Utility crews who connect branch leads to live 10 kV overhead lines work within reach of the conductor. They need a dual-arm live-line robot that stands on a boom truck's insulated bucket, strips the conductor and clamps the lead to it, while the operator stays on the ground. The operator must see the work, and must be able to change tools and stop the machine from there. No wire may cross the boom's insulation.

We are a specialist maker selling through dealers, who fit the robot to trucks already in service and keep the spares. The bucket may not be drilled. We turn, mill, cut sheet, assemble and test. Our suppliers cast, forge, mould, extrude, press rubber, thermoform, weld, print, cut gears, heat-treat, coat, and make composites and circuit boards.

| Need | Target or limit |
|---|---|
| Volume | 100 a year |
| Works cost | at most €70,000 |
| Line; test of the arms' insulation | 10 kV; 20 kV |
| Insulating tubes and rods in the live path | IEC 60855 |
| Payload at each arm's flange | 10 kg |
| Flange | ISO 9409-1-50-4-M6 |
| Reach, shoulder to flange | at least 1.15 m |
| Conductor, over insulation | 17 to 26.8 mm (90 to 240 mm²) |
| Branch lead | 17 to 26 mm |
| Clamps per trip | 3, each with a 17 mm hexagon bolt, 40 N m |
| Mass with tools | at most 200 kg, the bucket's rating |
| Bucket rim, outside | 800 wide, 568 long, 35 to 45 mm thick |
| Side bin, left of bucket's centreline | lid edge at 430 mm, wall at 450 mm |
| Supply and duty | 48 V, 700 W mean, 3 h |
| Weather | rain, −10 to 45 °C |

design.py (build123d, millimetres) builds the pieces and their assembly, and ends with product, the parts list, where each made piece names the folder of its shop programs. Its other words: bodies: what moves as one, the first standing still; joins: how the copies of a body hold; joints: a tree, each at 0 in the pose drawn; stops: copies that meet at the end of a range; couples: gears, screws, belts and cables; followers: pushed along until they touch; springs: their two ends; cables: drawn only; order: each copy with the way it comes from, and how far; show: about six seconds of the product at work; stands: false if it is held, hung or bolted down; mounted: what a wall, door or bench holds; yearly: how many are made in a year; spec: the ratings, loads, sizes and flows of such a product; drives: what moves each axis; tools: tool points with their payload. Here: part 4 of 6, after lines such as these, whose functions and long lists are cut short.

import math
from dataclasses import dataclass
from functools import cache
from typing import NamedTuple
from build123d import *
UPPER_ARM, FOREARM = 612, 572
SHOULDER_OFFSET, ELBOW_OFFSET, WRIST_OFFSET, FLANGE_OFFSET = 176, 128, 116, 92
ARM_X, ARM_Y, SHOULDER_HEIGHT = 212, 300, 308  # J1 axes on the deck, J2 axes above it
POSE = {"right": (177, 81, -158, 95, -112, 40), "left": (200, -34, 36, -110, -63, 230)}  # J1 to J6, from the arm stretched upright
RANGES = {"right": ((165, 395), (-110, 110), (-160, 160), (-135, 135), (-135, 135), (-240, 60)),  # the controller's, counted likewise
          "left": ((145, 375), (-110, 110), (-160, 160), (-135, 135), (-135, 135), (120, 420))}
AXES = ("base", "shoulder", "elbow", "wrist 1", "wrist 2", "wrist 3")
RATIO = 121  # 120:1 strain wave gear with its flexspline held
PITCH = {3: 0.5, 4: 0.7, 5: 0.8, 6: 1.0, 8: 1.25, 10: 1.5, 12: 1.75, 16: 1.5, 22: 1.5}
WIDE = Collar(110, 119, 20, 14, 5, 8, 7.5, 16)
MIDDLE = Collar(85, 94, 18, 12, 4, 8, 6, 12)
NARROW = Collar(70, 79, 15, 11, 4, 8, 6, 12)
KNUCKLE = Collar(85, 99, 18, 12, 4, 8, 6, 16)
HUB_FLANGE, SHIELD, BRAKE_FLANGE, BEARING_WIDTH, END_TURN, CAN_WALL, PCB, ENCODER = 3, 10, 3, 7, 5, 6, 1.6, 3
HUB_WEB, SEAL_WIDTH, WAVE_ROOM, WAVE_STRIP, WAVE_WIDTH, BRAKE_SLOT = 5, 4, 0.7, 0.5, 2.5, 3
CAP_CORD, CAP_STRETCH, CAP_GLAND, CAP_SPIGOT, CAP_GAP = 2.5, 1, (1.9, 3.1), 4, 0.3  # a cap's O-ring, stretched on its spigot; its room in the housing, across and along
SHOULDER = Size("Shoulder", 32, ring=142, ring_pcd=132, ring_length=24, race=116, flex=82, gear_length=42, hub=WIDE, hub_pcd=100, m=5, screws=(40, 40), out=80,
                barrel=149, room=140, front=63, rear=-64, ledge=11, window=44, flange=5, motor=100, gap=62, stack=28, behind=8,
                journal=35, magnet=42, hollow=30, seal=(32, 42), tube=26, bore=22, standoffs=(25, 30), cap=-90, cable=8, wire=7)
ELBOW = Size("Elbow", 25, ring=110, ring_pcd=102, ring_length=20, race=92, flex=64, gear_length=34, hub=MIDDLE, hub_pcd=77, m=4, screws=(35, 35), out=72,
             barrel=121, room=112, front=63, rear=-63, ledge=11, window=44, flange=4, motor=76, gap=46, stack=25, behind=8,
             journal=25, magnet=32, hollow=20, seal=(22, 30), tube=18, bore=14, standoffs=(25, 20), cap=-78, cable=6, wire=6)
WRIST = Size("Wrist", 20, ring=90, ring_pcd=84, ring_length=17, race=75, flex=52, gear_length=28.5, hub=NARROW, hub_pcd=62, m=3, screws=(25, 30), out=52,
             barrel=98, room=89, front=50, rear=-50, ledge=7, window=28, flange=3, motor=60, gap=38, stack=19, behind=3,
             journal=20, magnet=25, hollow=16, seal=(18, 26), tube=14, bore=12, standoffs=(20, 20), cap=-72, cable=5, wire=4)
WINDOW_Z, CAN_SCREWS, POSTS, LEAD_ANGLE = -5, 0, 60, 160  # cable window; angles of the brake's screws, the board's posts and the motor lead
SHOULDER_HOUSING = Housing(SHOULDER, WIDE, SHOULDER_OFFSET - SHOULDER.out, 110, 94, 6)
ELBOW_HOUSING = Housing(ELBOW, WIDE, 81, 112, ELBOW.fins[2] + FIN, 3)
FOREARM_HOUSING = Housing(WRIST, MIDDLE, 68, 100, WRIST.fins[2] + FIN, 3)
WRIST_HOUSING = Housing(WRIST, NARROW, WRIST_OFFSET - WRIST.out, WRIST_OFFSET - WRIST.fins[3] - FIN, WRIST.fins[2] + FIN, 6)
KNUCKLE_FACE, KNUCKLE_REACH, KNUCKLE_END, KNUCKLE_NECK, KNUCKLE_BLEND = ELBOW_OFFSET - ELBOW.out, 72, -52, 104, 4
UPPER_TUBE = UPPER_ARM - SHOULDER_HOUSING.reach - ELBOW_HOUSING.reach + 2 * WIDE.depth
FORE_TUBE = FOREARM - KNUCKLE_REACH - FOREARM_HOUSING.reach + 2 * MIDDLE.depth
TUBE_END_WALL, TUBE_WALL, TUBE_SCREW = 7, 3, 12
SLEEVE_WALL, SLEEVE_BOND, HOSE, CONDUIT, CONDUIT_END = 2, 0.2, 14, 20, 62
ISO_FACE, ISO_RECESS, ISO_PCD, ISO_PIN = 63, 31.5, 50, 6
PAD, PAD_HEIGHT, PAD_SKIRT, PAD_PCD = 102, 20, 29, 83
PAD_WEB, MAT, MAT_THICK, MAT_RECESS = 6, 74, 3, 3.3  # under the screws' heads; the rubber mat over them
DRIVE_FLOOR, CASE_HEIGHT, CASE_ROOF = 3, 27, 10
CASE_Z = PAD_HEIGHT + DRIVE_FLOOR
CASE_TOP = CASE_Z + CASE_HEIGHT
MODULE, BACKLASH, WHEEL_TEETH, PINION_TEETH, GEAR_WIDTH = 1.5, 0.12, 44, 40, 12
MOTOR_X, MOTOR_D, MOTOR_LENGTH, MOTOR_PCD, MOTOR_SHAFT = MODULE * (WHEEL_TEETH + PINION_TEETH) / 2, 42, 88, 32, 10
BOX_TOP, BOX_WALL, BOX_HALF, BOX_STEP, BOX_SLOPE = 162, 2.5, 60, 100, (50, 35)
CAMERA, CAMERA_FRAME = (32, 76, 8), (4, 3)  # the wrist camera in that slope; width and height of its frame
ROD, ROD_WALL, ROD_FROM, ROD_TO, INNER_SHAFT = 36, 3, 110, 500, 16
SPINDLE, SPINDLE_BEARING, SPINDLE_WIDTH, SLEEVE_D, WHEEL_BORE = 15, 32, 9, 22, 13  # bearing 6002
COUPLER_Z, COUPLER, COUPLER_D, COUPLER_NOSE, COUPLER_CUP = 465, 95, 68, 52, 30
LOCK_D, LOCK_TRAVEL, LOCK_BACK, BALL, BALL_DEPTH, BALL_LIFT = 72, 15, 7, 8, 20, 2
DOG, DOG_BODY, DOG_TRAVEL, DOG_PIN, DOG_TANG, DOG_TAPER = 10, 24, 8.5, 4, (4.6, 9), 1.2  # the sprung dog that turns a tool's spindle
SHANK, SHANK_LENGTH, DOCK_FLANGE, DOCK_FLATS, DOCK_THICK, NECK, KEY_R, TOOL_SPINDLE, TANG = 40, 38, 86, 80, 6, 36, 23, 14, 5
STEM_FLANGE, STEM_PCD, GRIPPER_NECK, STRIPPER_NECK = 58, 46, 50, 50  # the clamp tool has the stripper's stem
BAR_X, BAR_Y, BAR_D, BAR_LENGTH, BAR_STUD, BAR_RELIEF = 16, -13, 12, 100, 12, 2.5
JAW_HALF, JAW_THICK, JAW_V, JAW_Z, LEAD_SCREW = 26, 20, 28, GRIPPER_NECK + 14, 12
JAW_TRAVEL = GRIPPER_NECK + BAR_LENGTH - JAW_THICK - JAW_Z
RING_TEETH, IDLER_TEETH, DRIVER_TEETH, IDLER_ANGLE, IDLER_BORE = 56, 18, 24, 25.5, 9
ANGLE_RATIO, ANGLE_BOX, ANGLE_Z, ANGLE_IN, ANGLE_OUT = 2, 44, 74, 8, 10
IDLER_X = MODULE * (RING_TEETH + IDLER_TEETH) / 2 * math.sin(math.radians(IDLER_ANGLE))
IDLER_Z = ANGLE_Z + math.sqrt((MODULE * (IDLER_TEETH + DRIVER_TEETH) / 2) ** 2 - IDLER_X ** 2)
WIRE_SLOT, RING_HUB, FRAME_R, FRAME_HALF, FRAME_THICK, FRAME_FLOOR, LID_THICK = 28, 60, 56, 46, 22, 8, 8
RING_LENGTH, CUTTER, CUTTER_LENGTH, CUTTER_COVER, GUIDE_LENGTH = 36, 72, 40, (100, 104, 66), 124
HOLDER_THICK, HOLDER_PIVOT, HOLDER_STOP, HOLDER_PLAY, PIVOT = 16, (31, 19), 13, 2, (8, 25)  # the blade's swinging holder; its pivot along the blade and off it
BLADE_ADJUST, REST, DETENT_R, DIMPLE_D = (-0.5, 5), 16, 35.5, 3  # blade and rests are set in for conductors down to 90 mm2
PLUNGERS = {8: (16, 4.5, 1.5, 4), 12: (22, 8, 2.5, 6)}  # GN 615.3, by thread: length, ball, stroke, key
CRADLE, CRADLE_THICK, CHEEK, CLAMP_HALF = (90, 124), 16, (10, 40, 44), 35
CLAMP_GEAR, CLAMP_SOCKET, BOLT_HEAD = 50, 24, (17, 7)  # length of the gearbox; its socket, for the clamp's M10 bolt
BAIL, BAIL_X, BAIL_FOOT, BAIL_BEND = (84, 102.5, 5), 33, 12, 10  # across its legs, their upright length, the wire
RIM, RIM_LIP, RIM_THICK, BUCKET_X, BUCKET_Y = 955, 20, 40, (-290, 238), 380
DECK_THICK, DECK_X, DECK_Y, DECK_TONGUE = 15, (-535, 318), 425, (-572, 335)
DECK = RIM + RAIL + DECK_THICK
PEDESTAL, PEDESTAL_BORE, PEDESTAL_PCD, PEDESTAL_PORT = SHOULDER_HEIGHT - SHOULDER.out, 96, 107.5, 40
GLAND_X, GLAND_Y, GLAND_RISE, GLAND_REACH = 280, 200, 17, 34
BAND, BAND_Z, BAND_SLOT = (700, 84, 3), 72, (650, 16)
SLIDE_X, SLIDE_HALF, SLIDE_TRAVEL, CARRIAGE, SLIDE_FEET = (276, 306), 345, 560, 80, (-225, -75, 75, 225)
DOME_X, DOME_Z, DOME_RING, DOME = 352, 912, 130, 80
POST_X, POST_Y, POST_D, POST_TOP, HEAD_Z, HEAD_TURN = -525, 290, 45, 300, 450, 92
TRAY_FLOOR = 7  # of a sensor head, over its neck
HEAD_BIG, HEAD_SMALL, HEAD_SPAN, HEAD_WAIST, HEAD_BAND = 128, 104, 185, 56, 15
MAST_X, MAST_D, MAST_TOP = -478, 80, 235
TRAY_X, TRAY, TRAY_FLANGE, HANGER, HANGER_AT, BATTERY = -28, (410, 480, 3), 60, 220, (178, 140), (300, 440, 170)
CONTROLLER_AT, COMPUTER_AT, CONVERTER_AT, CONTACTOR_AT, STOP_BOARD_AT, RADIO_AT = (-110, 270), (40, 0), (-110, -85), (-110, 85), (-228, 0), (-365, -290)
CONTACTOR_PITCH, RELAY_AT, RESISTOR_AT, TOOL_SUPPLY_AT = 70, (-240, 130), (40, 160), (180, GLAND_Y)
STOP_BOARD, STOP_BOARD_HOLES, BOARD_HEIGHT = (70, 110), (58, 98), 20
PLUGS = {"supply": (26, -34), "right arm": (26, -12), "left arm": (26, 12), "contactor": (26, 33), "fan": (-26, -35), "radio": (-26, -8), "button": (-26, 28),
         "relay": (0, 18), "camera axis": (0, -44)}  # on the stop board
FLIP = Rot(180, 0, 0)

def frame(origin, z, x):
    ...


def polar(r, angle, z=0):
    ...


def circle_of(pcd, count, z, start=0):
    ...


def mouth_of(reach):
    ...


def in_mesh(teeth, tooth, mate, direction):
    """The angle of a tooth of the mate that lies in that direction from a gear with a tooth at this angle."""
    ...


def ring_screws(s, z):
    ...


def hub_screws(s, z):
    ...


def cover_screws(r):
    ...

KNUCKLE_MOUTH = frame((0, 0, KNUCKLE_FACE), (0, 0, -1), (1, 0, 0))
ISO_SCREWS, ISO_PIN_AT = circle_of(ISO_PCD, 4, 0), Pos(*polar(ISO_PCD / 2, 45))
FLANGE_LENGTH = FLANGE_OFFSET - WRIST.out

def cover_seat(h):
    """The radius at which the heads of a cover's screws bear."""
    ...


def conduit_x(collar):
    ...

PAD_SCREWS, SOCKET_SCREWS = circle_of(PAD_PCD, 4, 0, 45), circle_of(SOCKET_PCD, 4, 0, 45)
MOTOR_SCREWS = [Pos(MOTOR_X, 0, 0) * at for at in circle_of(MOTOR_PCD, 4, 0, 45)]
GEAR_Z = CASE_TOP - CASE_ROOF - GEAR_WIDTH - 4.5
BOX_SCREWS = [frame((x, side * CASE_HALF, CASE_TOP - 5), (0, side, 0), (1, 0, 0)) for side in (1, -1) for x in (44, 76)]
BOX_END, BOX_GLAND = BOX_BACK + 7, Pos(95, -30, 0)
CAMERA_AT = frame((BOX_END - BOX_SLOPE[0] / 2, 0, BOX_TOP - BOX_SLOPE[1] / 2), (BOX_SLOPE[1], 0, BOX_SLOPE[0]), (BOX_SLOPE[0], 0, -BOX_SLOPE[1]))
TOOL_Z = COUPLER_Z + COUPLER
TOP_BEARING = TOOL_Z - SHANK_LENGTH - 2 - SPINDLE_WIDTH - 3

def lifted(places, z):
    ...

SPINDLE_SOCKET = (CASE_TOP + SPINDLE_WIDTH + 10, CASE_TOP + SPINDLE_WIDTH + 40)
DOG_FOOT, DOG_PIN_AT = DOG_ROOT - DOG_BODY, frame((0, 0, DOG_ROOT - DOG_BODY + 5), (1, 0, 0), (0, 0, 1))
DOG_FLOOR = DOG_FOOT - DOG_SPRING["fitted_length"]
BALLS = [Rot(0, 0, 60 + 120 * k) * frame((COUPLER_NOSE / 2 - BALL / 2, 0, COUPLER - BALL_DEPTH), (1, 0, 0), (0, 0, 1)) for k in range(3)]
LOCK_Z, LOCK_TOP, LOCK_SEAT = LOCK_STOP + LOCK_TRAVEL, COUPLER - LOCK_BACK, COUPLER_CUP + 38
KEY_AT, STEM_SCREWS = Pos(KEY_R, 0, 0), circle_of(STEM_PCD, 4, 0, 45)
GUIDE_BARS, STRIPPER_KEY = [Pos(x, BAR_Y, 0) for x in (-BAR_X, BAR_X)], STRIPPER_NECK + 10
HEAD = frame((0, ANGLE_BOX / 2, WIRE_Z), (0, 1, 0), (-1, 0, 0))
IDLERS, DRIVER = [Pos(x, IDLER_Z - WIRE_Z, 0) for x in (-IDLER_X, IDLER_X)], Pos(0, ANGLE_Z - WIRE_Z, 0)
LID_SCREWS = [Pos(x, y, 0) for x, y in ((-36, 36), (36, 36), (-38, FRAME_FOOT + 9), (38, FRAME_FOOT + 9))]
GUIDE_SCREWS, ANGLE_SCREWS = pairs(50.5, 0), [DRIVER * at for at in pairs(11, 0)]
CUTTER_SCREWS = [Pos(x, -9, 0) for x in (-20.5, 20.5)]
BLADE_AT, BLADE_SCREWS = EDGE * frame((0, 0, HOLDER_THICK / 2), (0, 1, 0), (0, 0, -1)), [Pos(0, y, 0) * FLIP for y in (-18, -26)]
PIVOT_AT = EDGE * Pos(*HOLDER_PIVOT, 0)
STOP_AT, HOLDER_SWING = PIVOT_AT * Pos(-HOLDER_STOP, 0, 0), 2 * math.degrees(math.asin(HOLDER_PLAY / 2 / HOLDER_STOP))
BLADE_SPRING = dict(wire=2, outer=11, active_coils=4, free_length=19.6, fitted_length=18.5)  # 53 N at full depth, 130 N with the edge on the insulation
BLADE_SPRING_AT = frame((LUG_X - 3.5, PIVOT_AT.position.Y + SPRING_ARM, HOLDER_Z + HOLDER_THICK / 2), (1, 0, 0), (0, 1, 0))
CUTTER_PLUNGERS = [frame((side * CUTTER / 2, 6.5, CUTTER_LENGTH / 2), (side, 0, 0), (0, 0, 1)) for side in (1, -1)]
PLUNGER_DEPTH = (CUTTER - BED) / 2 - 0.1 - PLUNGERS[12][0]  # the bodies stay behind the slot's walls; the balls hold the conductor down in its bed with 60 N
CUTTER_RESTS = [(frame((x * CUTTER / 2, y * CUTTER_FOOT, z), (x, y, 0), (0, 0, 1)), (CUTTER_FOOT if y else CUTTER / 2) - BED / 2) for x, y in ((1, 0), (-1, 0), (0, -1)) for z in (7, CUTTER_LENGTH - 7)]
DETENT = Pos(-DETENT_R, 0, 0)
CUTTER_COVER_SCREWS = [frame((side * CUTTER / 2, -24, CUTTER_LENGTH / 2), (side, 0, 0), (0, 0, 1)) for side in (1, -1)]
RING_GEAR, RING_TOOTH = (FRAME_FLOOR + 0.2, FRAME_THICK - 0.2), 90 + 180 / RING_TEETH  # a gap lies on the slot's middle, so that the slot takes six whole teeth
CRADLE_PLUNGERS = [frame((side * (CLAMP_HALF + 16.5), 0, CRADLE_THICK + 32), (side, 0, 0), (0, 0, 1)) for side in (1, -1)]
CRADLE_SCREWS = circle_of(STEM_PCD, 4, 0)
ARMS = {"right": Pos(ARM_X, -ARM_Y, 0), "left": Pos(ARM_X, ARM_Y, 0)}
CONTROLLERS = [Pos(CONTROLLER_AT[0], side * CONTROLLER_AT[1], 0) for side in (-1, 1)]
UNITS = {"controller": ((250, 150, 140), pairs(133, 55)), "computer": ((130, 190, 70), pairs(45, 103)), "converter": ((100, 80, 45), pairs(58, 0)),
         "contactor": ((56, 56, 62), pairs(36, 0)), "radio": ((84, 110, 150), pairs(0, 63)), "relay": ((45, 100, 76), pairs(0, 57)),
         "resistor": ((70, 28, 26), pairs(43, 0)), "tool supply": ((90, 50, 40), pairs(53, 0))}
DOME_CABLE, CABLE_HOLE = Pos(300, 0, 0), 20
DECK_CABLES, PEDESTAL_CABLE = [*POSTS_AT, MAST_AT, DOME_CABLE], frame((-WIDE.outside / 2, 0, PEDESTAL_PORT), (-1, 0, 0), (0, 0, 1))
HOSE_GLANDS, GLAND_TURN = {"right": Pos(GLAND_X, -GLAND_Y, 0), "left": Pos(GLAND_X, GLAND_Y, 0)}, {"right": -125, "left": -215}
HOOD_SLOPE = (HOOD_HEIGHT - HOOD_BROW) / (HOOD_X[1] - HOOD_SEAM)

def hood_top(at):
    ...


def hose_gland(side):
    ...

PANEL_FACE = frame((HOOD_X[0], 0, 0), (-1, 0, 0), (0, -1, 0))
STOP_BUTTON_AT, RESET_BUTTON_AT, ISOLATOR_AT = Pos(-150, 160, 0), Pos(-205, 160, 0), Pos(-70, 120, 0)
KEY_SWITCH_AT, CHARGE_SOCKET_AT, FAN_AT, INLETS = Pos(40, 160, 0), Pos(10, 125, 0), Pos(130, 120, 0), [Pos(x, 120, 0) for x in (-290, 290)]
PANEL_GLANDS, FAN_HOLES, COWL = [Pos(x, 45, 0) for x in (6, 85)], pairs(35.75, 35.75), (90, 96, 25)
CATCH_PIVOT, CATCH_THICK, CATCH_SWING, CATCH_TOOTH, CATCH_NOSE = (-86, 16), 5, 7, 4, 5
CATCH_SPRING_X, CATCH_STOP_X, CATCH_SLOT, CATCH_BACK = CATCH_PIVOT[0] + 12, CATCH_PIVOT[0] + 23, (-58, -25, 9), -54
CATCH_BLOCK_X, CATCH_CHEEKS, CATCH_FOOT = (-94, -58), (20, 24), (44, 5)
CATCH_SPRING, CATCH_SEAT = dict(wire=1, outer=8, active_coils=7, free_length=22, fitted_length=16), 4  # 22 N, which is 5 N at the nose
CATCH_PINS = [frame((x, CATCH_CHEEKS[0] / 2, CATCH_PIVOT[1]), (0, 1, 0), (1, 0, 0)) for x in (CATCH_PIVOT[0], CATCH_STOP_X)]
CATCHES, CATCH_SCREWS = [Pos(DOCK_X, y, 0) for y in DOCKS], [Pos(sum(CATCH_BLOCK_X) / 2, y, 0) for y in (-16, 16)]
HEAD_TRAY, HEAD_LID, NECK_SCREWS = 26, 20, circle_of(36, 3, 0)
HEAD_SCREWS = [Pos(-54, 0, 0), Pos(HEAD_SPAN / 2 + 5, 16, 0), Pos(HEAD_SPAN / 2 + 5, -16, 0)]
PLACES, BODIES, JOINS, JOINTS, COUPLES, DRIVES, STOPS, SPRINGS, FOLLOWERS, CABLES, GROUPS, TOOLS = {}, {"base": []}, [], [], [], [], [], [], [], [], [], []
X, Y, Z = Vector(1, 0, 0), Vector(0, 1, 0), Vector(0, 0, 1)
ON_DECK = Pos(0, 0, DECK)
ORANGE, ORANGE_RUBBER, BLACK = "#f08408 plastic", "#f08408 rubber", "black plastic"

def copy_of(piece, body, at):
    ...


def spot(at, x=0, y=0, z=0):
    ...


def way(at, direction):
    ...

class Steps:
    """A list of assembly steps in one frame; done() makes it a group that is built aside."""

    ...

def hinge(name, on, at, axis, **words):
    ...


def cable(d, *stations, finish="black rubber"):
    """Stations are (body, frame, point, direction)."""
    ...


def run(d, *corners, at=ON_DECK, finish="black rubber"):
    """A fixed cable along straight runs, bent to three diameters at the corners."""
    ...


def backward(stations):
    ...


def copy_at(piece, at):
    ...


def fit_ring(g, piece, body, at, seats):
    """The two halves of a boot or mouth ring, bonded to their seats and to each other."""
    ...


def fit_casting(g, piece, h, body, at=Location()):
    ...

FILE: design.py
def build_joint(axis, piece, h, at, hub_at, case, output, rating):
    """One joint from housing to board. case and output: the bodies that housing and hub move with."""
    s, n, rotor = h.size, h.size.name, f"{axis} rotor"
    turned = at.inverse() * hub_at

    g = Steps(at)
    shaft = g.fit(f"{n} rotor shaft", rotor)
    magnets = g.fit(f"{n} magnet rotor", rotor, -Z, 70, join=(shaft, "glue"))
    g.bearing(f"{n} bearing", rotor, case, Z, 60, Pos(0, 0, s.web), shaft)
    g.bearing(f"{n} bearing", rotor, case, -Z, 45, Pos(0, 0, s.can_end - BEARING_WIDTH), shaft)
    shaft_group = g.done(f"{axis} rotor")

    g = Steps(at)
    can = g.fit(f"{n} motor can", case)
    stator = g.fit(f"{n} stator", case, -Z, 50, join=(can, "glue"))
    g.put(shaft_group, -Z, 100)
    g.fit(f"{n} wave spring", case, -Z, 50, Pos(0, 0, s.can_end - BEARING_WIDTH - WAVE_ROOM))
    shield = g.fit(f"{n} end shield", case, -Z, 50)
    g.fit(f"{n} lead bush", case, -Z, 12, Pos(*polar(s.lead, LEAD_ANGLE, s.brake)), join=(shield, "glue"))
    g.fit(f"{n} brake hub", rotor, -Z, 25, join=(shaft, "press"))
    g.unit([(f"{n} brake", case), (f"{n} brake disc", rotor)], -Z, 35)
    g.screws("Cap screw M3x20", case, [p * FLIP for p in circle_of(s.can_pcd, 3, s.brake - BRAKE_FLANGE, CAN_SCREWS)])
    g.screws(f"Standoff M3x{s.standoffs[0]}", case, [p * FLIP for p in circle_of(s.can_pcd, 3, s.brake - BRAKE_FLANGE, POSTS)], 10)
    g.fit(f"{n} motor encoder ring", rotor, -Z, 15, join=(shaft, "glue"))
    motor = g.done(f"{axis} motor")

    g = Steps(hub_at)
    hub = g.fit(f"{n} output hub", output)
    g.fit(f"{n} lip seal", output, -Z, 10, Pos(0, 0, s.out - HUB_FLANGE), join=(hub, "press"))
    sealed_hub = g.done(f"{axis} hub")

    g = Steps(at)
    fit_casting(g, piece, h, case)
    g.put(motor, Z, 125)
    flexspline = g.fit(f"{n} flexspline", case, Z, 50)
    g.put([copy_of(f"{n} output bearing outer ring", case, at), copy_of(f"{n} output bearing inner ring", output, hub_at)], Z, 45)
    g.screws(f"Cap screw M{s.m}x{s.screws[0]}", case, ring_screws(s, s.seat + s.ring_length))
    spline = g.fit(f"{n} circular spline", output, Z, 25, turned)
    generator = g.fit(f"{n} wave generator", rotor, Z, 25, join=(shaft, "press"))
    g.put(sealed_hub, Z, 10)
    g.screws(f"Cap screw M{s.m}x{s.screws[1]}", output, [turned * p for p in hub_screws(s, s.out + s.hub.spigot)])
    tube = g.fit(f"{n} cable tube", output, Z, 150, turned, join=(hub, "glue"))
    g.fit(f"{n} output encoder ring", output, -Z, 25, turned, join=(tube, "glue"))
    board = g.fit(f"{n} drive board", case, -Z, 25, Pos(0, 0, s.back))
    g.fit(f"{n} tube bush", case, -Z, 25, Pos(0, 0, s.back), join=(board, "glue"))
    g.screws(f"Standoff M3x{s.standoffs[1]}", case, [p * FLIP for p in circle_of(s.can_pcd, 3, s.back, POSTS)], 25)

    hinge(rotor, case, at, -Z if h is ELBOW_HOUSING else Z)
    COUPLES.append({"follows": rotor, "drive": axis, "ratio": RATIO, "between": [generator, spline if axis == output else flexspline], "unit": True})
    DRIVES.append({"joint": axis, "by": [stator, magnets], **rating, "brake": True})
    for d, r, start, plug in ((s.wire, s.lead, s.stator - s.stack - END_TURN, s.motor_socket), (2, s.brake_lead, s.brake - BRAKE_FLANGE, s.brake_socket)):
        cable(d, (case, at, polar(r, LEAD_ANGLE, start), (0, 0, -1)), *under_cap(s, at, case, polar(r, LEAD_ANGLE)[:2], plug))
    return g.done(axis)


def under_cap(s, at, case, start, plug):
    """A cable that has passed the board turns back into its socket."""
    a, b = Vector(*start, s.back), Vector(*plug, s.back)
    return [(case, at, tuple(a), (0, 0, -1)), (case, at, tuple((a + b) / 2 - Z * (b - a).length / 2), tuple(b - a)), (case, at, tuple(b), (0, 0, 1))]


def through_tube(s, at, case):
    """From the board's socket out through the cable tube."""
    return backward([(case, at, (0, 0, s.out), (0, 0, -1)), *under_cap(s, at, case, (0, 0), s.tube_socket)])


def through_collar(s, at, case):
    """In through the collar's window, along the motor and through the board's notch to its socket."""
    return [(case, at, (s.duct + s.bend, 0, 0), (-1, 0, 0)), (case, at, (s.duct, 0, -s.bend), (0, 0, -1)), *under_cap(s, at, case, (s.duct, 0), s.collar_socket)]


def cover_up(g, piece, h, body, at, *bonded):
    """Once a joint's cables are plugged in: its cap, then the halves of its cover; bonded: pairs of copies that these are sealed to."""
    if h:
        s, t = h.size, Steps(at)
        lid = t.fit(f"{s.name} cap", body)
        t.fit(f"{s.name} O-ring", body, Z, 8, Pos(0, 0, s.rear + CAP_GLAND[1] - CAP_CORD / 2), join=(lid, "press"))
        g.put(t.done(f"{lid.lower()} with O-ring"), Vector(way(at, -Z)), 30)
        g.screws("Seal screw M3x8", body, [at * p * FLIP for p in circle_of(s.can_pcd, 3, s.post - 2.5, POSTS)], 16)
    halves = [copy_of(f"{piece} cover {side}", body, at) for side in "AB"]
    JOINS.extend([[*halves, "glue"]] + [[half, other, "glue"] for pair in bonded for half, other in zip(halves, pair)])
    for half, side in zip(halves, (Y, -Y)):
        if h is FOREARM_HOUSING:  # slantwise, past the wrist
            g.put([half], path=[[28 * v for v in way(at, side)], [70 * v for v in way(at, side - 0.7 * Z)]])
        else:
            g.put([half], Vector(way(at, side)), cover_seat(h) + 12)
    g.screws("Nylon screw M4x8", body, [at * p for p in cover_screws(cover_seat(h))], 25)
    return halves


def build_tube(g, piece, collar, length, body, at, conduit_angle):
    """A link's tube with its sleeve; it comes along z of at."""
    t = Steps(at)
    tube = t.fit(f"{piece} tube", body)
    sleeve = t.fit(f"{piece} sleeve", body, Z, length, Pos(0, 0, collar.depth + 0.2), join=(tube, "glue"))
    t.fit(f"{piece} conduit", body, Vector(polar(1, conduit_angle)), 20, Pos(0, 0, collar.depth + 0.2) * Rot(0, 0, conduit_angle), join=(sleeve, "glue"))
    g.put(t.done(f"{body} tube"), Vector(way(at, Z)), 25)
    g.collar(collar, body, at * Pos(0, 0, collar.depth) * FLIP, TUBE_SCREW)
    return sleeve, sleeve

def build_rod_drive(side, at, link):
    """Gear case, motor, rod and coupler, on the wrist pad."""
    motor, rod, dog, lock = f"{side} tool motor", f"{side} rod", f"{side} drive dog", f"{side} lock sleeve"
    g = Steps(at)
    spindle = g.fit("Drive spindle", rod)
    g.bearing("Rod bearing", rod, link, -Z, 30, Pos(0, 0, CASE_TOP), spindle)
    shaft = g.fit("Inner shaft", rod, Z, 35, Pos(0, 0, SPINDLE_SOCKET[0]), join=(spindle, "glue"))
    end = g.fit("Drive end", rod, Z, 35, join=(shaft, "glue"))
    spring = g.fit("Dog spring", rod, Z, 50, Pos(0, 0, DOG_FLOOR))
    pin = g.fit("Dowel 4x20", dog, X, 25, DOG_PIN_AT * Pos(0, 0, -10), join=(g.fit("Drive dog", dog, Z, 28), "press"))
    JOINTS.append({"name": dog, "type": "slide", "on": rod, "moves": dog, "at": spot(at, z=DOG_FOOT + DOG_BODY / 2), "axis": way(at, Z), "range": [-DOG_TRAVEL, 0]})
    STOPS.extend({"joint": dog, "at": stop, "between": [pin, end]} for stop in (0, -DOG_TRAVEL))
    SPRINGS.append({"copy": spring, "from": [rod, spot(at, z=DOG_FLOOR)], "to": [dog, spot(at, z=DOG_FOOT)]})
    inner = g.done(f"{side} inner shaft")

    g = Steps(at)
    g.fit("Gear case", link, at=Pos(0, 0, CASE_Z))
    meshed = Pos(MOTOR_X, 0, 0) * Rot(0, 0, in_mesh(WHEEL_TEETH, 0, PINION_TEETH, 0))
    case, output = copy_of("Tool gearmotor", link, at * Pos(MOTOR_X, 0, CASE_TOP)), copy_of("Tool gearmotor shaft", motor, at * meshed * Pos(0, 0, CASE_TOP))
    g.put([case, output], Z, 30)
    g.screws("Countersunk screw M4x16", link, [p * FLIP for p in lifted(MOTOR_SCREWS, CASE_TOP - CASE_ROOF)], 35)
    g.key(motor, MOTOR_SHAFT, GEAR_Z + GEAR_WIDTH / 2, meshed, -Z)
    pinion = g.fit("Drive pinion", motor, -Z, 20, meshed * Pos(0, 0, GEAR_Z), join=(output, "glue"))
    g.put(inner, Z, 30)
    rod_socket = g.fit("Rod socket", link, Z, 490, Pos(0, 0, CASE_TOP))
    g.screws("Cap screw M5x16", link, lifted(SOCKET_SCREWS, CASE_TOP + 6))
    g.key(rod, WHEEL_BORE, GEAR_Z + GEAR_WIDTH / 2, out=-Z)
    wheel = g.fit("Drive wheel", rod, -Z, 20, Pos(0, 0, GEAR_Z), join=(spindle, "glue"))
    g.fit("Drive floor", link, -Z, 5, Pos(0, 0, PAD_HEIGHT))
    g.screws("Hose gland", link, [Pos(0, 0, PAD_HEIGHT) * BOX_GLAND * FLIP], 10)
    drive = g.done(f"{side} tool drive")

    g = Steps(at)
    box = g.fit("Wrist housing A", link)
    g.fit("Wrist camera", link, Vector(way(CAMERA_AT, Z)), 12, CAMERA_AT, join=(box, "glue"))
    housing = g.done(f"{side} wrist housing")

    g = Steps(at * Pos(0, 0, COUPLER_Z))
    coupler = g.fit("Coupler", link)
    spring = g.fit("Lock spring", link, Z, 65, Pos(0, 0, COUPLER_CUP))
    balls = g.screws("Lock ball", link, BALLS, 12)
    sleeve = g.fit("Lock sleeve", lock, Z, 72)
    clip = g.fit("Circlip", link, Z, 10, Pos(0, 0, LOCK_TOP), join=(coupler, "snap"))
    JOINTS.append({"name": lock, "type": "slide", "on": link, "moves": lock, "at": spot(g.at), "axis": way(at, Z), "range": [-LOCK_TRAVEL, 0]})
    STOPS.extend([{"joint": lock, "at": 0, "between": [sleeve, clip]}, {"joint": lock, "at": -LOCK_TRAVEL, "between": [sleeve, coupler]}])
    SPRINGS.append({"copy": spring, "from": [link, spot(g.at, z=COUPLER_CUP)], "to": [lock, spot(g.at, z=LOCK_SEAT)]})
    opened = {sleeve: [-LOCK_TRAVEL * v for v in way(at, Z)], **{ball: [(BALL_LIFT + 0.1) * v for v in way(g.at * p, Z)] for ball, p in zip(balls, BALLS)}}
    head = g.done(f"{side} coupler")

    g = Steps(at)
    insulator = g.fit("Wrist pad", link)
    g.fit("Dowel 6x16", link, -Z, 40, ISO_PIN_AT * Pos(0, 0, -8), join=(insulator, "glue"))
    pad = g.done(f"{side} wrist pad")

    g = Steps(at)
    flange = g.fit("Tool flange", link)
    TOOLS.append({"on": flange, "at": spot(at, x=ISO_FACE / 2 - 2), "payload_kg": 10})
    g.put(pad, Z, 35)
    g.screws("Washer screw M6x16", link, lifted(ISO_SCREWS, PAD_WEB), 32)
    g.fit("Pad mat", link, Z, 5, Pos(0, 0, PAD_HEIGHT - MAT_RECESS), join=(insulator, "glue"))
    g.put(drive, Z, 10)
    g.screws("Cap screw M5x40", link, lifted(PAD_SCREWS, CASE_TOP))
    g.put(housing, Y, 65)
    g.fit("Wrist housing B", link, -Y, 65)
    g.screws("Nylon screw M4x10", link, [p * Pos(0, 0, 0.4 + BOX_WALL) for p in BOX_SCREWS])
    tube = g.fit("Insulating rod", link, Z, 430, Pos(0, 0, ROD_FROM), join=(rod_socket, "glue"))
    g.put(head, Z, 70)
    JOINS.append([coupler, tube, "glue"])
    g.bearing("Rod bearing", rod, link, Z, 60, Pos(0, 0, TOP_BEARING), end)

    turns = JAW_TRAVEL / PITCH[LEAD_SCREW] * 360 * WHEEL_TEETH / PINION_TEETH
    hinge(motor, link, at * Pos(MOTOR_X, 0, CASE_TOP), Z, **({"range": [0, turns]} if side == "right" else {}))
    hinge(rod, link, at, Z)
    COUPLES.append({"follows": rod, "drive": motor, "ratio": -PINION_TEETH / WHEEL_TEETH, "between": [wheel, pinion]})
    DRIVES.append({"joint": motor, "by": [case, output], "rated": 5, "peak": 12, "speed": 1200})
    gland, back = BOX_GLAND.position, MOTOR_LENGTH + CASE_TOP
    cable(4, (link, at, (gland.X - 2, gland.Y, CASE_Z + 5), (0, 0, 1)), (link, at, (gland.X - 2, gland.Y, back - 40), (0, 0, 1)), (link, at, (MOTOR_X + 15, -13.3, back - 20), (-0.7, 0.7, 0.2)))
    cable(3, (link, at, (gland.X + 2, gland.Y, CASE_Z + 5), (0, 0, 1)), (link, at, (gland.X + 2, gland.Y, CASE_TOP + 10), (0, 0, 1)), (link, at * CAMERA_AT, (8, -26, -CAMERA[2]), (0, 0, 1)))
    return g, opened


def start_tool(at, body, turning, stem, spindle, length, **into_dock):
    g = Steps(at)
    name = g.fit(stem, body, **into_dock)
    g.fit("Dowel 3x10", body, -Z, 45, KEY_AT * Pos(0, 0, DOCK_THICK - 10), join=(name, "press"))
    return g, g.fit(spindle, turning, Z, length)


def build_gripper(at, link, rod):
    g, screw = start_tool(at, link, rod, "Gripper stem", "Lead screw", 95)
    g.screws("Guide bar", link, lifted(GUIDE_BARS, GRIPPER_NECK), BAR_STUD + 2)
    jaw = g.fit("Moving jaw", "gripper jaw", Z, 150, Pos(0, 0, JAW_Z + JAW_THICK) * Rot(0, 180, 0))
    top = g.fit("Fixed jaw", link, Z, 15, Pos(0, 0, GRIPPER_NECK + BAR_LENGTH))
    g.screws("Cap screw M6x30", link, lifted(GUIDE_BARS, GRIPPER_NECK + BAR_LENGTH + JAW_THICK))
    JOINTS.append({"name": "gripper jaw", "type": "slide", "on": link, "moves": "gripper jaw", "at": spot(at), "axis": way(at, Z), "range": [0, JAW_TRAVEL]})
    COUPLES.append({"follows": "gripper jaw", "drive": rod, "ratio": -PITCH[LEAD_SCREW] / 360, "between": [jaw, screw]})
    STOPS.append({"joint": "gripper jaw", "at": JAW_TRAVEL, "between": [jaw, top]})
    return g.done("gripper")


def build_stripper(at, link, rod):
    g, _ = start_tool(at, link, rod, "Stripper stem", "Stripper spindle", 95)
    g.key(rod, ANGLE_IN, STRIPPER_KEY)
    driven = copy_of("Angle gearbox input", rod, at * Pos(0, 0, STRIPPER_NECK))
    g.at = at = at * Rot(0, 0, 90)
    idler_teeth = [in_mesh(RING_TEETH, RING_TOOTH, IDLER_TEETH, side * IDLER_ANGLE - 90) for side in (-1, 1)]
    pinion_tooth = in_mesh(IDLER_TEETH, idler_teeth[1], DRIVER_TEETH, math.degrees(math.atan2(ANGLE_Z - IDLER_Z, -IDLER_X)))
    meshed = DRIVER * Rot(0, 0, pinion_tooth)
    output = copy_of("Angle gearbox output", "stripper pinion", at * HEAD * meshed)
    g.put([copy_of("Angle gearbox", link, at * Pos(0, 0, STRIPPER_NECK)), driven, output], Z, 20)
    g.screws("Cap screw M4x50", link, lifted(STEM_SCREWS, STRIPPER_NECK + ANGLE_BOX))
    g.at = at * HEAD
    body = g.fit("Stripper frame", link, Z, 25)
    g.screws("Countersunk screw M4x16", link, lifted(ANGLE_SCREWS, FRAME_FLOOR), 32)
    gear_z = Pos(0, 0, (FRAME_FLOOR + FRAME_THICK - GEAR_WIDTH) / 2)
    g.key("stripper pinion", ANGLE_OUT, (FRAME_FLOOR + FRAME_THICK) / 2, meshed, Z)
    pinion = g.fit("Stripper pinion", "stripper pinion", Z, 20, meshed * gear_z, join=(output, "glue"))
    wheel = g.fit("Slotted wheel", "stripper wheel", Z, 25)
    hinge("stripper pinion", link, g.at * DRIVER, Z)
    COUPLES.append({"follows": "stripper pinion", "drive": rod, "ratio": 1 / ANGLE_RATIO, "between": [output, driven], "unit": True})
    for k, (place, phase) in enumerate(zip(IDLERS, idler_teeth), 1):
        g.fit("Dowel 6x30", link, Z, 25, place, join=(body, "press"))
        t = Steps(g.at * place * gear_z * Rot(0, 0, phase))
        idler = t.fit("Stripper idler", f"stripper idler {k}")
        t.fit("Idler bush", f"stripper idler {k}", Z, 15, join=(idler, "press"))
        g.put(t.done(f"idler {k}"), Z, 25)
        hinge(f"stripper idler {k}", link, g.at * place, Z)
        COUPLES.append({"follows": f"stripper idler {k}", "drive": "stripper pinion", "ratio": -DRIVER_TEETH / IDLER_TEETH, "between": [idler, pinion]})
    hinge("stripper wheel", link, g.at, Z)
    COUPLES.append({"follows": "stripper wheel", "drive": "stripper idler 2", "ratio": -IDLER_TEETH / RING_TEETH, "between": [wheel, idler]})
    g.fit("Stripper lid", link, Z, 18, Pos(0, 0, FRAME_THICK))
    g.screws("Cap screw M4x16", link, lifted(LID_SCREWS, FRAME_THICK + LID_THICK))
    ball = PLUNGERS[8][1]
    seated = RING_GEAR[0] - math.sqrt(ball ** 2 - DIMPLE_D ** 2) / 2 - 0.01
    detent = [copy_of("Wheel detent", link, g.at * DETENT * Pos(0, 0, FRAME_FLOOR - 0.4)), copy_of("Wheel detent ball", "stripper detent", g.at * DETENT * Pos(0, 0, seated))]
    g.put(detent, -Z, 12)
    JOINTS.append({"name": "stripper detent", "type": "slide", "on": link, "moves": "stripper detent", "at": spot(g.at * DETENT, z=seated), "axis": way(g.at, Z), "range": [-1, 0.3]})
    FOLLOWERS.append({"joint": "stripper detent", "between": [detent[1], wheel], "toward": 1})
    g.fit("Wire guide", link, -Z, 50)
    g.screws("Tapping screw 3.9x45", link, lifted(GUIDE_SCREWS, FRAME_THICK + LID_THICK))
    g.at = at * HEAD * Pos(0, 0, RING_LENGTH)
    head = g.fit("Cutter head", "stripper wheel", Z, 5)
    g.screws("Cap screw M5x50", "stripper wheel", lifted(CUTTER_SCREWS, CUTTER_LENGTH))
    g.screws("Spring plunger M12", "stripper wheel", [p * Pos(0, 0, -PLUNGER_DEPTH) for p in CUTTER_PLUNGERS], 28)
    g.screws("Set screw M8x16", "stripper wheel", [p * Pos(0, 0, REST + 0.1 - wall) for p, wall in CUTTER_RESTS], 28)
    spring = g.fit("Blade spring", "stripper wheel", X, 35, BLADE_SPRING_AT)
    t = Steps(g.at)
    holder = t.fit("Blade holder", "stripper blade")
    t.fit("Blade", "stripper blade", Vector(way(BLADE_AT, -Z)), 5, BLADE_AT)
    t.screws("Cap screw M4x10", "stripper blade", [BLADE_AT * p for p in BLADE_SCREWS])
    g.put(t.done("blade holder"), X, 40)
    g.screws("Shoulder screw 8x25", "stripper wheel", [PIVOT_AT * Pos(0, 0, HOLDER_THICK + 0.1)], 40)
    stop = g.fit("Dowel 6x16", "stripper wheel", Z, 30, STOP_AT * Pos(0, 0, -10.1), join=(head, "glue"))
    hinge("stripper blade", "stripper wheel", g.at * PIVOT_AT * Pos(0, 0, HOLDER_THICK / 2), Z, range=[0, HOLDER_SWING])
    STOPS.extend({"joint": "stripper blade", "at": angle, "between": [holder, stop]} for angle in (0, HOLDER_SWING))
    SPRINGS.append({"copy": spring, "from": ["stripper wheel", spot(g.at * BLADE_SPRING_AT)], "to": ["stripper blade", spot(g.at * BLADE_SPRING_AT, z=BLADE_SPRING["fitted_length"])]})
    g.fit("Cutter cover", "stripper wheel", Z, 70)
    g.screws("Nylon screw M4x10", "stripper wheel", [p * Pos(0, 0, 3) for p in CUTTER_COVER_SCREWS], 25)
    return g.done("stripper")


def fit_catch(g, name, at):
    holder = g.fit("Catch block", "base", Z, 15, at)
    g.screws("Cap screw M5x12", "base", [at * p for p in lifted(CATCH_SCREWS, CATCH_FOOT[1])], 30)
    seat = at * Pos(CATCH_SPRING_X, 0, CATCH_SEAT)
    spring = g.fit("Catch spring", "base", Z, 35, seat)
    SPRINGS.append({"copy": spring, "from": ["base", spot(g.at * seat)], "to": [name, spot(g.at * seat, z=CATCH_SPRING["fitted_length"])]})
    return name, g.at * at, holder, g.fit("Dock catch", name, Z, 45, at)


def pin_catch(name, at, holder, catch):
    g = Steps(at)
    _, stop = [g.fit("Dowel 4x20", "base", Y, 25, place * FLIP, join=(holder, "press")) for place in CATCH_PINS]
    hinge(name, "base", at * Pos(CATCH_PIVOT[0], 0, CATCH_PIVOT[1]), Y, range=[0, CATCH_SWING])
    STOPS.extend({"joint": name, "at": angle, "between": [catch, stop]} for angle in (0, CATCH_SWING))
    return g.steps


def build_clamp_tool(at, dock, catch):
    """It is built up and loaded as it hangs in its dock."""
    g, _ = start_tool(at, "base", "base", "Clamp tool stem", "Clamp tool spindle", 95, side=X, travel=105, join=(dock, "snap"), aside={catch: [0, 0, -CATCH_TOOTH - 0.2]})
    g.key("base", ANGLE_IN, STRIPPER_KEY)
    g.unit([(f"Clamp gearbox{part}", "base") for part in ("", " input", " output")], Z, 20, Pos(0, 0, STRIPPER_NECK))
    g.at = at * Pos(0, 0, STRIPPER_NECK + CLAMP_GEAR)
    g.screws("Cap screw M4x50", "base", lifted(STEM_SCREWS, -7), 60)
    cradle = g.fit("Clamp cradle", "base", Z, 22)
    g.screws("Countersunk screw M4x25", "base", lifted(CRADLE_SCREWS, CRADLE_THICK))
    g.fit("Bail", "base", Z, 15, Pos(BAIL_X, 0, CRADLE_THICK), join=(cradle, "glue"))
    g.fit("Line clamp", "base", Z, 130, Pos(0, 0, CRADLE_THICK))
    g.screws("Spring plunger M8", "base", CRADLE_PLUNGERS, 20)
    return g.steps


def links(side):
    """The frames of an arm's six links; each lies on its joint's axis."""
    q = POSE[side]
    l1 = ON_DECK * ARMS[side] * Pos(0, 0, SHOULDER_HEIGHT) * Rot(0, 0, q[0])
    l2 = l1 * Pos(0, SHOULDER_OFFSET, 0) * Rot(0, q[1], 0)
    l3 = l2 * Pos(0, -ELBOW_OFFSET, UPPER_ARM) * Rot(0, q[2], 0)
    l4 = l3 * Pos(0, WRIST_OFFSET, FOREARM) * Rot(0, q[3], 0)
    l5 = l4 * Pos(0, 0, WRIST_OFFSET) * Rot(0, 0, q[4])
    return l1, l2, l3, l4, l5, l5 * Pos(0, FLANGE_OFFSET, 0) * Rot(0, q[5], 0)


def build_arm(side):
    names = [f"{side} {n}" for n in AXES]
    b1, b2, b3, b4, b5, b6 = names
    l1, l2, l3, l4, l5, l6 = frames = links(side)
    for name, on, at, axis, q, limits in zip(names, ["base", *names], frames, (Z, Y, Y, Y, Z, Y), POSE[side], RANGES[side]):
        hinge(name, on, at, axis, range=[limit - q for limit in limits])
    origin, foot = (0, 0, 0), ON_DECK * ARMS[side]
    m1, m2, m3 = l1 * frame(origin, -Z, Y), l2 * frame(origin, -Y, Z), l2 * frame((0, 0, UPPER_ARM), -Y, -Z)
    knuckle, m4, m5, m6 = l3 * frame(origin, Y, Z), l3 * frame((0, 0, FOREARM), Y, -Z), l4 * frame(origin, Z, -Y), l5 * frame(origin, Y, -Z)
    tool = l6 * frame(origin, Y, Z)
    mouths = [foot * Pos(0, 0, PEDESTAL) * FLIP, m1 * mouth_of(SHOULDER_HOUSING.reach), knuckle * KNUCKLE_MOUTH, m5 * mouth_of(WRIST_HOUSING.reach), m6 * mouth_of(WRIST_HOUSING.reach), tool * Pos(0, 0, -FLANGE_LENGTH)]
    # Motors of 3.1, 1.55 and 0.64 N m, through 121:1 at 75%; the gears' limits are 281, 140 and 64 N m on average and 459, 217 and 113 at peak
    big, middle, small = dict(rated=281, peak=459, speed=120), dict(rated=140, peak=217, speed=180), dict(rated=58, peak=113, speed=180)
    castings, housings = ["Shoulder housing"] * 2 + ["Elbow housing", "Forearm housing"] + ["Wrist joint housing"] * 2, [SHOULDER_HOUSING] * 2 + [ELBOW_HOUSING, FOREARM_HOUSING] + [WRIST_HOUSING] * 2
    places, cases, outputs = (m1, m2, m3, m4, m5, m6), (b1, b2, b2, b3, b4, b5), ("base", b1, b3, b4, b5, b6)
    hubs = [mouth * Pos(0, 0, -h.size.out) for mouth, h in zip(mouths, housings)]
    j1, j2, j3, j4, j5, j6 = [build_joint(*joint) for joint in zip(names, castings, housings, places, hubs, cases, outputs, (big, big, middle, small, small, small))]

    def close(g, k, piece, seat):
        """A joint's boot over its collar's screws, and then the mouth ring between the boot's fins."""
        return fit_ring(g, piece, outputs[k], hubs[k], [seat] * 2), fit_ring(g, f"{housings[k].size.name} mouth ring", cases[k], places[k], [copy_at(castings[k], places[k])] * 2)

    along = lambda at, axis: Vector(way(at, axis))
    g, opened = build_rod_drive(side, tool, b6)
    g.put((build_gripper if side == "right" else build_stripper)(tool * Pos(0, 0, TOOL_Z), b6, f"{side} rod"), Z, 45, aside=opened)
    hand = g.done(f"{side} hand")

    g = Steps(Location())
    g.put(j6)
    g.put(hand, along(m6, Z), 20)
    g.collar(NARROW, b6, mouths[5])
    boot6, ring6 = close(g, 5, "Flange boot", copy_at("Tool flange", tool))
    JOINS.extend([half, copy_at("Wrist pad", tool), "glue"] for half in boot6)
    hand = g.done(f"{b6} with hand")

    g = Steps(Location())
    fit_casting(g, "Elbow knuckle", None, b3, knuckle)
    fore = build_tube(g, "Forearm", MIDDLE, FORE_TUBE, b3, l3 * Pos(0, 0, KNUCKLE_REACH - MIDDLE.depth) * Rot(0, 0, 90), 90)
    g.put(j4, along(l3, Z), 22)
    g.collar(MIDDLE, b3, m4 * mouth_of(FOREARM_HOUSING.reach))
    for k, joint, at in ((3, j5, m4), (4, hand, m5)):
        g.put(joint, along(at, Z), 20)
        g.collar(NARROW, names[k], mouths[k])
    boot5, ring5 = close(g, 4, "Wrist boot", copy_at(castings[5], m6))
    boot4, ring4 = close(g, 3, "Wrist boot", copy_at(castings[4], m5))
    cover_up(g, "Wrist", WRIST_HOUSING, b5, m6, ring6, boot5)
    cover_up(g, "Wrist", WRIST_HOUSING, b4, m5, ring5, boot4)
    cover_up(g, "Forearm", FOREARM_HOUSING, b3, m4, ring4, fore)
    forearm = g.done(f"{side} forearm")

    g = Steps(Location())
    pedestal = g.fit("Pedestal", "base", at=foot)
    g.fit("Cable bush", "base", -X, 20, foot * PEDESTAL_CABLE * Pos(0, 0, -DECK_THICK - 1), join=(pedestal, "glue"))
    g.put(j1, Z, 25)
    g.collar(WIDE, "base", mouths[0])
    fit_ring(g, "Base boot", "base", hubs[0], [pedestal] * 2)
    g.put(j2, along(m1, X), 25)
    g.collar(WIDE, b1, mouths[1])
    fit_ring(g, "Shoulder boot", b1, hubs[1], cover_up(g, "Shoulder", SHOULDER_HOUSING, b1, m1))
    upper = build_tube(g, "Upper arm", WIDE, UPPER_TUBE, b2, l2 * Pos(0, 0, SHOULDER_HOUSING.reach - WIDE.depth) * Rot(0, 0, 90), 0)
    cover_up(g, "Shoulder", SHOULDER_HOUSING, b2, m2, upper)
    g.put(j3, along(l2, Z), 25)
    g.collar(WIDE, b2, m3 * mouth_of(ELBOW_HOUSING.reach), TUBE_SCREW)
    g.put(forearm, along(m3, Z), 25)
    g.collar(KNUCKLE, b3, mouths[2])
    boot3, ring3 = close(g, 2, "Elbow boot", copy_at("Elbow output hub", hubs[2]))
    cover_up(g, "Knuckle", None, b3, knuckle, boot3[::-1], fore)
    cover_up(g, "Elbow", ELBOW_HOUSING, b2, m3, ring3, upper)

    # One cable of 48 V and field bus runs from board to board
    controller = ON_DECK * CONTROLLERS[side == "left"]
    cable(SHOULDER.cable, ("base", controller, (125, 0, PEDESTAL_PORT), (1, 0, 0)), ("base", foot, (-70, 0, PEDESTAL_PORT), (1, 0, 0)), ("base", foot, (-35, 0, PEDESTAL_PORT), (1, 0, 0)), ("base", foot, (0, 0, PEDESTAL_PORT + 35), (0, 0, 1)), *backward(through_tube(SHOULDER, m1, b1)))
    cable(SHOULDER.cable, *through_tube(SHOULDER, m2, b2), *through_collar(SHOULDER, m1, b1))
    cable(ELBOW.cable, *backward(through_collar(SHOULDER, m2, b2)), *through_collar(ELBOW, m3, b2))
    cable(WRIST.cable, *through_tube(ELBOW, m3, b2), (b3, knuckle, (0, 0, 25), (0, 0, -1)), (b3, knuckle, (25, 0, 0), (1, 0, 0)), *through_collar(WRIST, m4, b3))
    cable(WRIST.cable, *through_tube(WRIST, m4, b3), *through_collar(WRIST, m5, b4))
    cable(WRIST.cable, *through_tube(WRIST, m5, b4), *through_collar(WRIST, m6, b5))
    hose(side, names, frames, tool)
    return g.done(f"{side} arm")


# The hose is 700 long over the right base and shoulder, 750 over the left, 560 over an elbow and 700 over a wrist. At the worst corners of the ranges
# its shortest ways round the covers are 660, 720, 540 and 655
HOSE_LOOPS = {  # over shoulder, elbow and wrist, the slack lying close to the covers: (link or 0 for the deck, x, y, z)
    "right": (
        [(0, 339, -258, 201), (0, 349, -306, 196), (1, -125, 46, -110), (1, -92, 82, -101), (1, -51, 109, -94), (1, -15, 143, -95), (1, 0, 190, -102),
         (1, -7, 239, -102), (1, -17, 281, -79), (2, 34, 125, -14), (2, 1, 124, 22), (2, -11, 110, 68), (2, -6, 88, 113)],
        [(2, -8, 78, 517), (2, -42, 80, 551), (2, -75, 47, 558), (2, -92, 12, 528), (2, -92, -30, 505),
         (3, 17, 64, 117), (3, -18, 57, 82), (3, -55, 49, 50), (3, -84, 12, 52), (3, -80, -12, 92)],
        [(3, -60, -26, 482), (3, -51, -70, 504), (3, -47, -107, 536), (4, -7, -227, -48), (4, -48, -201, -43), (4, -72, -176, -9), (5, 182, 11, -80),
         (5, 177, 53, -55), (5, 146, 88, -49), (5, 98, 85, -43), (6, 65, -36, 32), (6, 27, -55, 58), (6, -13, -41, 81)],
    ),
    "left": (
        [(0, 229, 135, 216), (0, 195, 99, 218), (0, 167, 57, 219), (0, 154, 10, 218), (0, 166, -38, 217), (0, 203, -69, 213), (0, 252, -73, 208),
         (1, 42, 356, -104), (1, -1, 332, -103), (2, -82, 126, -52), (2, -90, 100, -10), (2, -81, 84, 35), (2, -52, 76, 75), (2, -20, 74, 113)],
        [(2, -26, 69, 511), (2, -60, 42, 538), (2, -73, -2, 557), (2, -67, -51, 568), (2, -67, -101, 579),
         (3, -47, -22, -59), (3, -62, -65, -38), (3, -62, -81, 9), (3, -56, -60, 54), (3, -57, -25, 91)],
        [(3, -71, -25, 482), (3, -82, -38, 527), (3, -79, -10, 565), (4, 14, -80, 66), (4, -28, -59, 59), (4, -77, -60, 55), (5, -21, -121, -52),
         (5, -66, -105, -52), (5, -84, -73, -81), (5, -79, -54, -126), (6, -76, -111, 156), (6, -75, -67, 139), (6, -50, -40, 106)],
    ),
}


def hose(side, names, frames, tool):
    """The tool's and the wrist camera's line: from the hood through both conduits to the wrist housing."""
    shoulder, elbow, wrist = [[(["base", *names][k], [ON_DECK, *frames][k], point, None) for k, *point in loop] for loop in HOSE_LOOPS[side]]
    upper = [(names[1], frames[1], (0, conduit_x(WIDE), z), Z) for z in (SHOULDER_HOUSING.reach + CONDUIT_END, UPPER_ARM - ELBOW_HOUSING.reach - CONDUIT_END)]
    fore = [(names[2], frames[2], (-conduit_x(MIDDLE), 0, z), Z) for z in (KNUCKLE_REACH + CONDUIT_END, FOREARM - FOREARM_HOUSING.reach - CONDUIT_END)]
    stations = [("base", ON_DECK * hose_gland(side), (GLAND_REACH - 10, 0, GLAND_RISE), X), *shoulder, *upper, *elbow, *fore, *wrist, (names[5], tool * BOX_GLAND, (0, 0, PAD_HEIGHT - 6), Z)]
    points = [Vector(spot(at, *point)) for _, at, point, _ in stations]
    along = lambda k: (points[k + 1] - points[k]).normalized() + (points[k] - points[k - 1]).normalized()
    cable(HOSE, *[(body, Location(), tuple(points[k]), way(at, direction) if direction else along(k)) for k, (body, at, _, direction) in enumerate(stations)], finish=ORANGE)


def build_sensor_head(k, at, foot):
    g = Steps(at)
    post = g.fit("Sensor post", "base", at=Pos(0, 0, 30), join=(foot, "glue"))
    g.at = at * Rot(0, 0, HEAD_TURN * (2 * k - 3)) * Pos(0, 0, HEAD_Z)
    g.fit("Sensor neck", "base", Z, 35, Pos(0, 0, POST_TOP - HEAD_Z), join=(post, "glue"))
    g.fit("Sensor tray", "base", Z, 5, FLIP)
    g.screws("Cap screw M4x16", "base", lifted(NECK_SCREWS, TRAY_FLOOR - HEAD_TRAY), 40)
    g.fit("Sensor band", "base", Z, 5)
    g.fit("Dome camera", "base", Z, 5, Pos(0, 0, HEAD_BAND + 18))
    g.fit("Positioning antenna", "base", Z, 5, Pos(HEAD_SPAN, 0, HEAD_BAND))
    g.fit("Sensor lid", "base", Z, 65, Pos(0, 0, HEAD_BAND))
    g.screws("Tapping screw 3.9x30", "base", [p * FLIP for p in lifted(HEAD_SCREWS, -5)], 55)
    cable(4, ("base", g.at, (HEAD_SPAN, 0, HEAD_BAND), (0, 0, -1)), ("base", g.at, (HEAD_SPAN - 28, 0, -12), (-1, 0, 0)), ("base", g.at, (30, 0, -12), (-1, 0, 0)), ("base", g.at, (12, 0, HEAD_BAND), (0, 0, 1)))
    run(5, (-8, 0, HEAD_BAND), (0, 0, -20), (0, 0, -HEAD_Z), at=g.at)
    return g.done(f"sensor head {k}")

def wire_base():
    """Everything under the hoods, and the sensors' lines under the deck."""
    plug = lambda name, rise=0: (STOP_BOARD_AT[0] + PLUGS[name][0], STOP_BOARD_AT[1] + PLUGS[name][1], BOARD_HEIGHT + PCB + rise)
    (cx, cy), (kx, ky), (vx, vy), (rx, ry), pack = CONTROLLER_AT, CONTACTOR_AT, CONVERTER_AT, RADIO_AT, BATTERY[2] + 14 - DECK_THICK - HANGER
    inboard, front, rear = cy - UNITS["controller"][0][1] / 2, COMPUTER_AT[0] + 65, COMPUTER_AT[0] - 65
    button, reset, isolator, key, charge, fan, near, far = [(PANEL_FACE * at).position for at in (STOP_BUTTON_AT, RESET_BUTTON_AT, ISOLATOR_AT, KEY_SWITCH_AT, CHARGE_SOCKET_AT, FAN_AT, *PANEL_GLANDS)]
    ix, iy, iz, second = isolator.X + 57, isolator.Y, isolator.Z, ky + CONTACTOR_PITCH
    run(9, (kx, 4, pack), (kx, 4, iz), (kx - 60, iy - 15, iz), (ix, iy - 15, iz), finish="red rubber")
    run(9, (ix, ky, iz), (kx, ky, iz), (kx, ky, 62), finish="red rubber")
    run(9, (kx, ky + 28, 36), (kx, second - 28, 36), finish="red rubber")
    run(7, (kx, second + 28, 30), (kx, inboard, 30), finish="red rubber")
    run(7, (kx + 14, second, 62), (kx + 14, second, 100), (kx + 14, -inboard, 100), finish="red rubber")
    run(5, (ix, iy, iz - 18), (kx - 60, iy, iz - 18), (vx - 30, vy + 28, iz - 18), (vx - 30, vy + 28, 42))
    run(5, (vx + 50, vy, 25), (rear, vy, 25))
    run(4, plug("camera axis"), (*plug("camera axis")[:2], BAND_Z), (vx - 40, vy - 28, BAND_Z), (SLIDE_X[0] - 60, vy - 28, BAND_Z))
    run(5, (front, -80, 50), (SLIDE_X[0] - 130, -80, 50), (SLIDE_X[0] - 100, -95, BAND_Z), (SLIDE_X[0] - 60, -95, BAND_Z))
    run(4, (vx - 40, vy + 20, 45), (vx - 40, vy + 20, 66), plug("supply", 44), plug("supply"))
    run(6, plug("relay"), plug("relay", 36), (plug("relay")[0], RELAY_AT[1] - 50, plug("relay", 36)[2]))
    run(4, plug("contactor"), plug("contactor", 55), (kx - 15, ky - 8, 77), (kx - 15, ky - 8, 62))
    run(4, (kx - 15, ky + 8, 62), (kx - 15, ky + 8, 77), (kx - 15, second, 77), (kx - 15, second, 62))
    run(4, (key.X + 48, key.Y, key.Z), (key.X + 80, key.Y, key.Z), (kx - 24, 14, key.Z), (kx - 24, 14, pack))
    run(7, (charge.X + 30, charge.Y, charge.Z), (kx - 24, 0, charge.Z), (kx - 24, 0, pack))
    run(4, plug("button"), (*plug("button")[:2], button.Z), (button.X + 38, button.Y - 50, button.Z), (button.X + 38, button.Y - 10, button.Z))
    run(3, (button.X + 38, button.Y + 10, button.Z), (reset.X + 38, reset.Y - 10, reset.Z))
    run(3, plug("fan"), (*plug("fan")[:2], fan.Z), (fan.X + 16, fan.Y + 65, fan.Z), (fan.X + 16, fan.Y + 40, fan.Z))
    run(5, plug("radio"), (*plug("radio")[:2], near.Z), (rx - 15, near.Y, near.Z), (rx - 15, ry + 55, near.Z))
    run(5, (rear, far.Y, 60), (far.X + 90, far.Y, 60), (far.X + 50, far.Y, far.Z), (rx + 15, far.Y, far.Z), (rx + 15, ry + 55, far.Z))
    for side, y in (("right", -1), ("left", 1)):
        gland, supply = hood_top(HOSE_GLANDS[side]).position, TOOL_SUPPLY_AT[0]
        run(7, (cx + 16, 10 * y, pack), (cx + 16, 10 * y, pack + 23), (cx + 16, cy * y, pack + 23), (cx + 16, cy * y, 0))
        run(3, plug(f"{side} arm"), plug(f"{side} arm", 70), (plug("supply")[0], inboard * y, plug("supply", 70)[2]))
        run(5, (0, 95 * y, 40), (0, inboard * y, 40))
        run(5, (cx + 119, (RESISTOR_AT[1] + 14) * y, 14), (cx + 119, inboard * y, 14))
        run(7, (cx + 125, gland.Y, 25), (supply - 45, gland.Y, 25))
        run(5, (supply - 30, gland.Y - 25 * y, 25), (supply - 30, 60 * y, 25), (front, 60 * y, 25))
        run(7, (supply + 45, gland.Y, 25), (supply + 75, gland.Y, 25), (supply + 75, gland.Y, 115), tuple(gland - Vector(HOOD_SLOPE, 0, 1) * 30), tuple(gland))
        run(5, (POST_X, POST_Y * y, 0), (POST_X, POST_Y * y, -34), (BUCKET_X[0] - 40, 50 * y, -34), (15, 50 * y, -34), (15, 50 * y, 0))
    run(6, (MAST_X, 0, MAST_TOP), (MAST_X, 0, -38), (TRAY_X - 200, -36, -44), (40, -36, -44), (40, -36, 0))
    run(4, (DOME_X, 0, DOME_Z - DECK), (DOME_CABLE.position.X, 0, DOME_Z - DECK), (DOME_CABLE.position.X, 0, 18), (front, 0, 18))
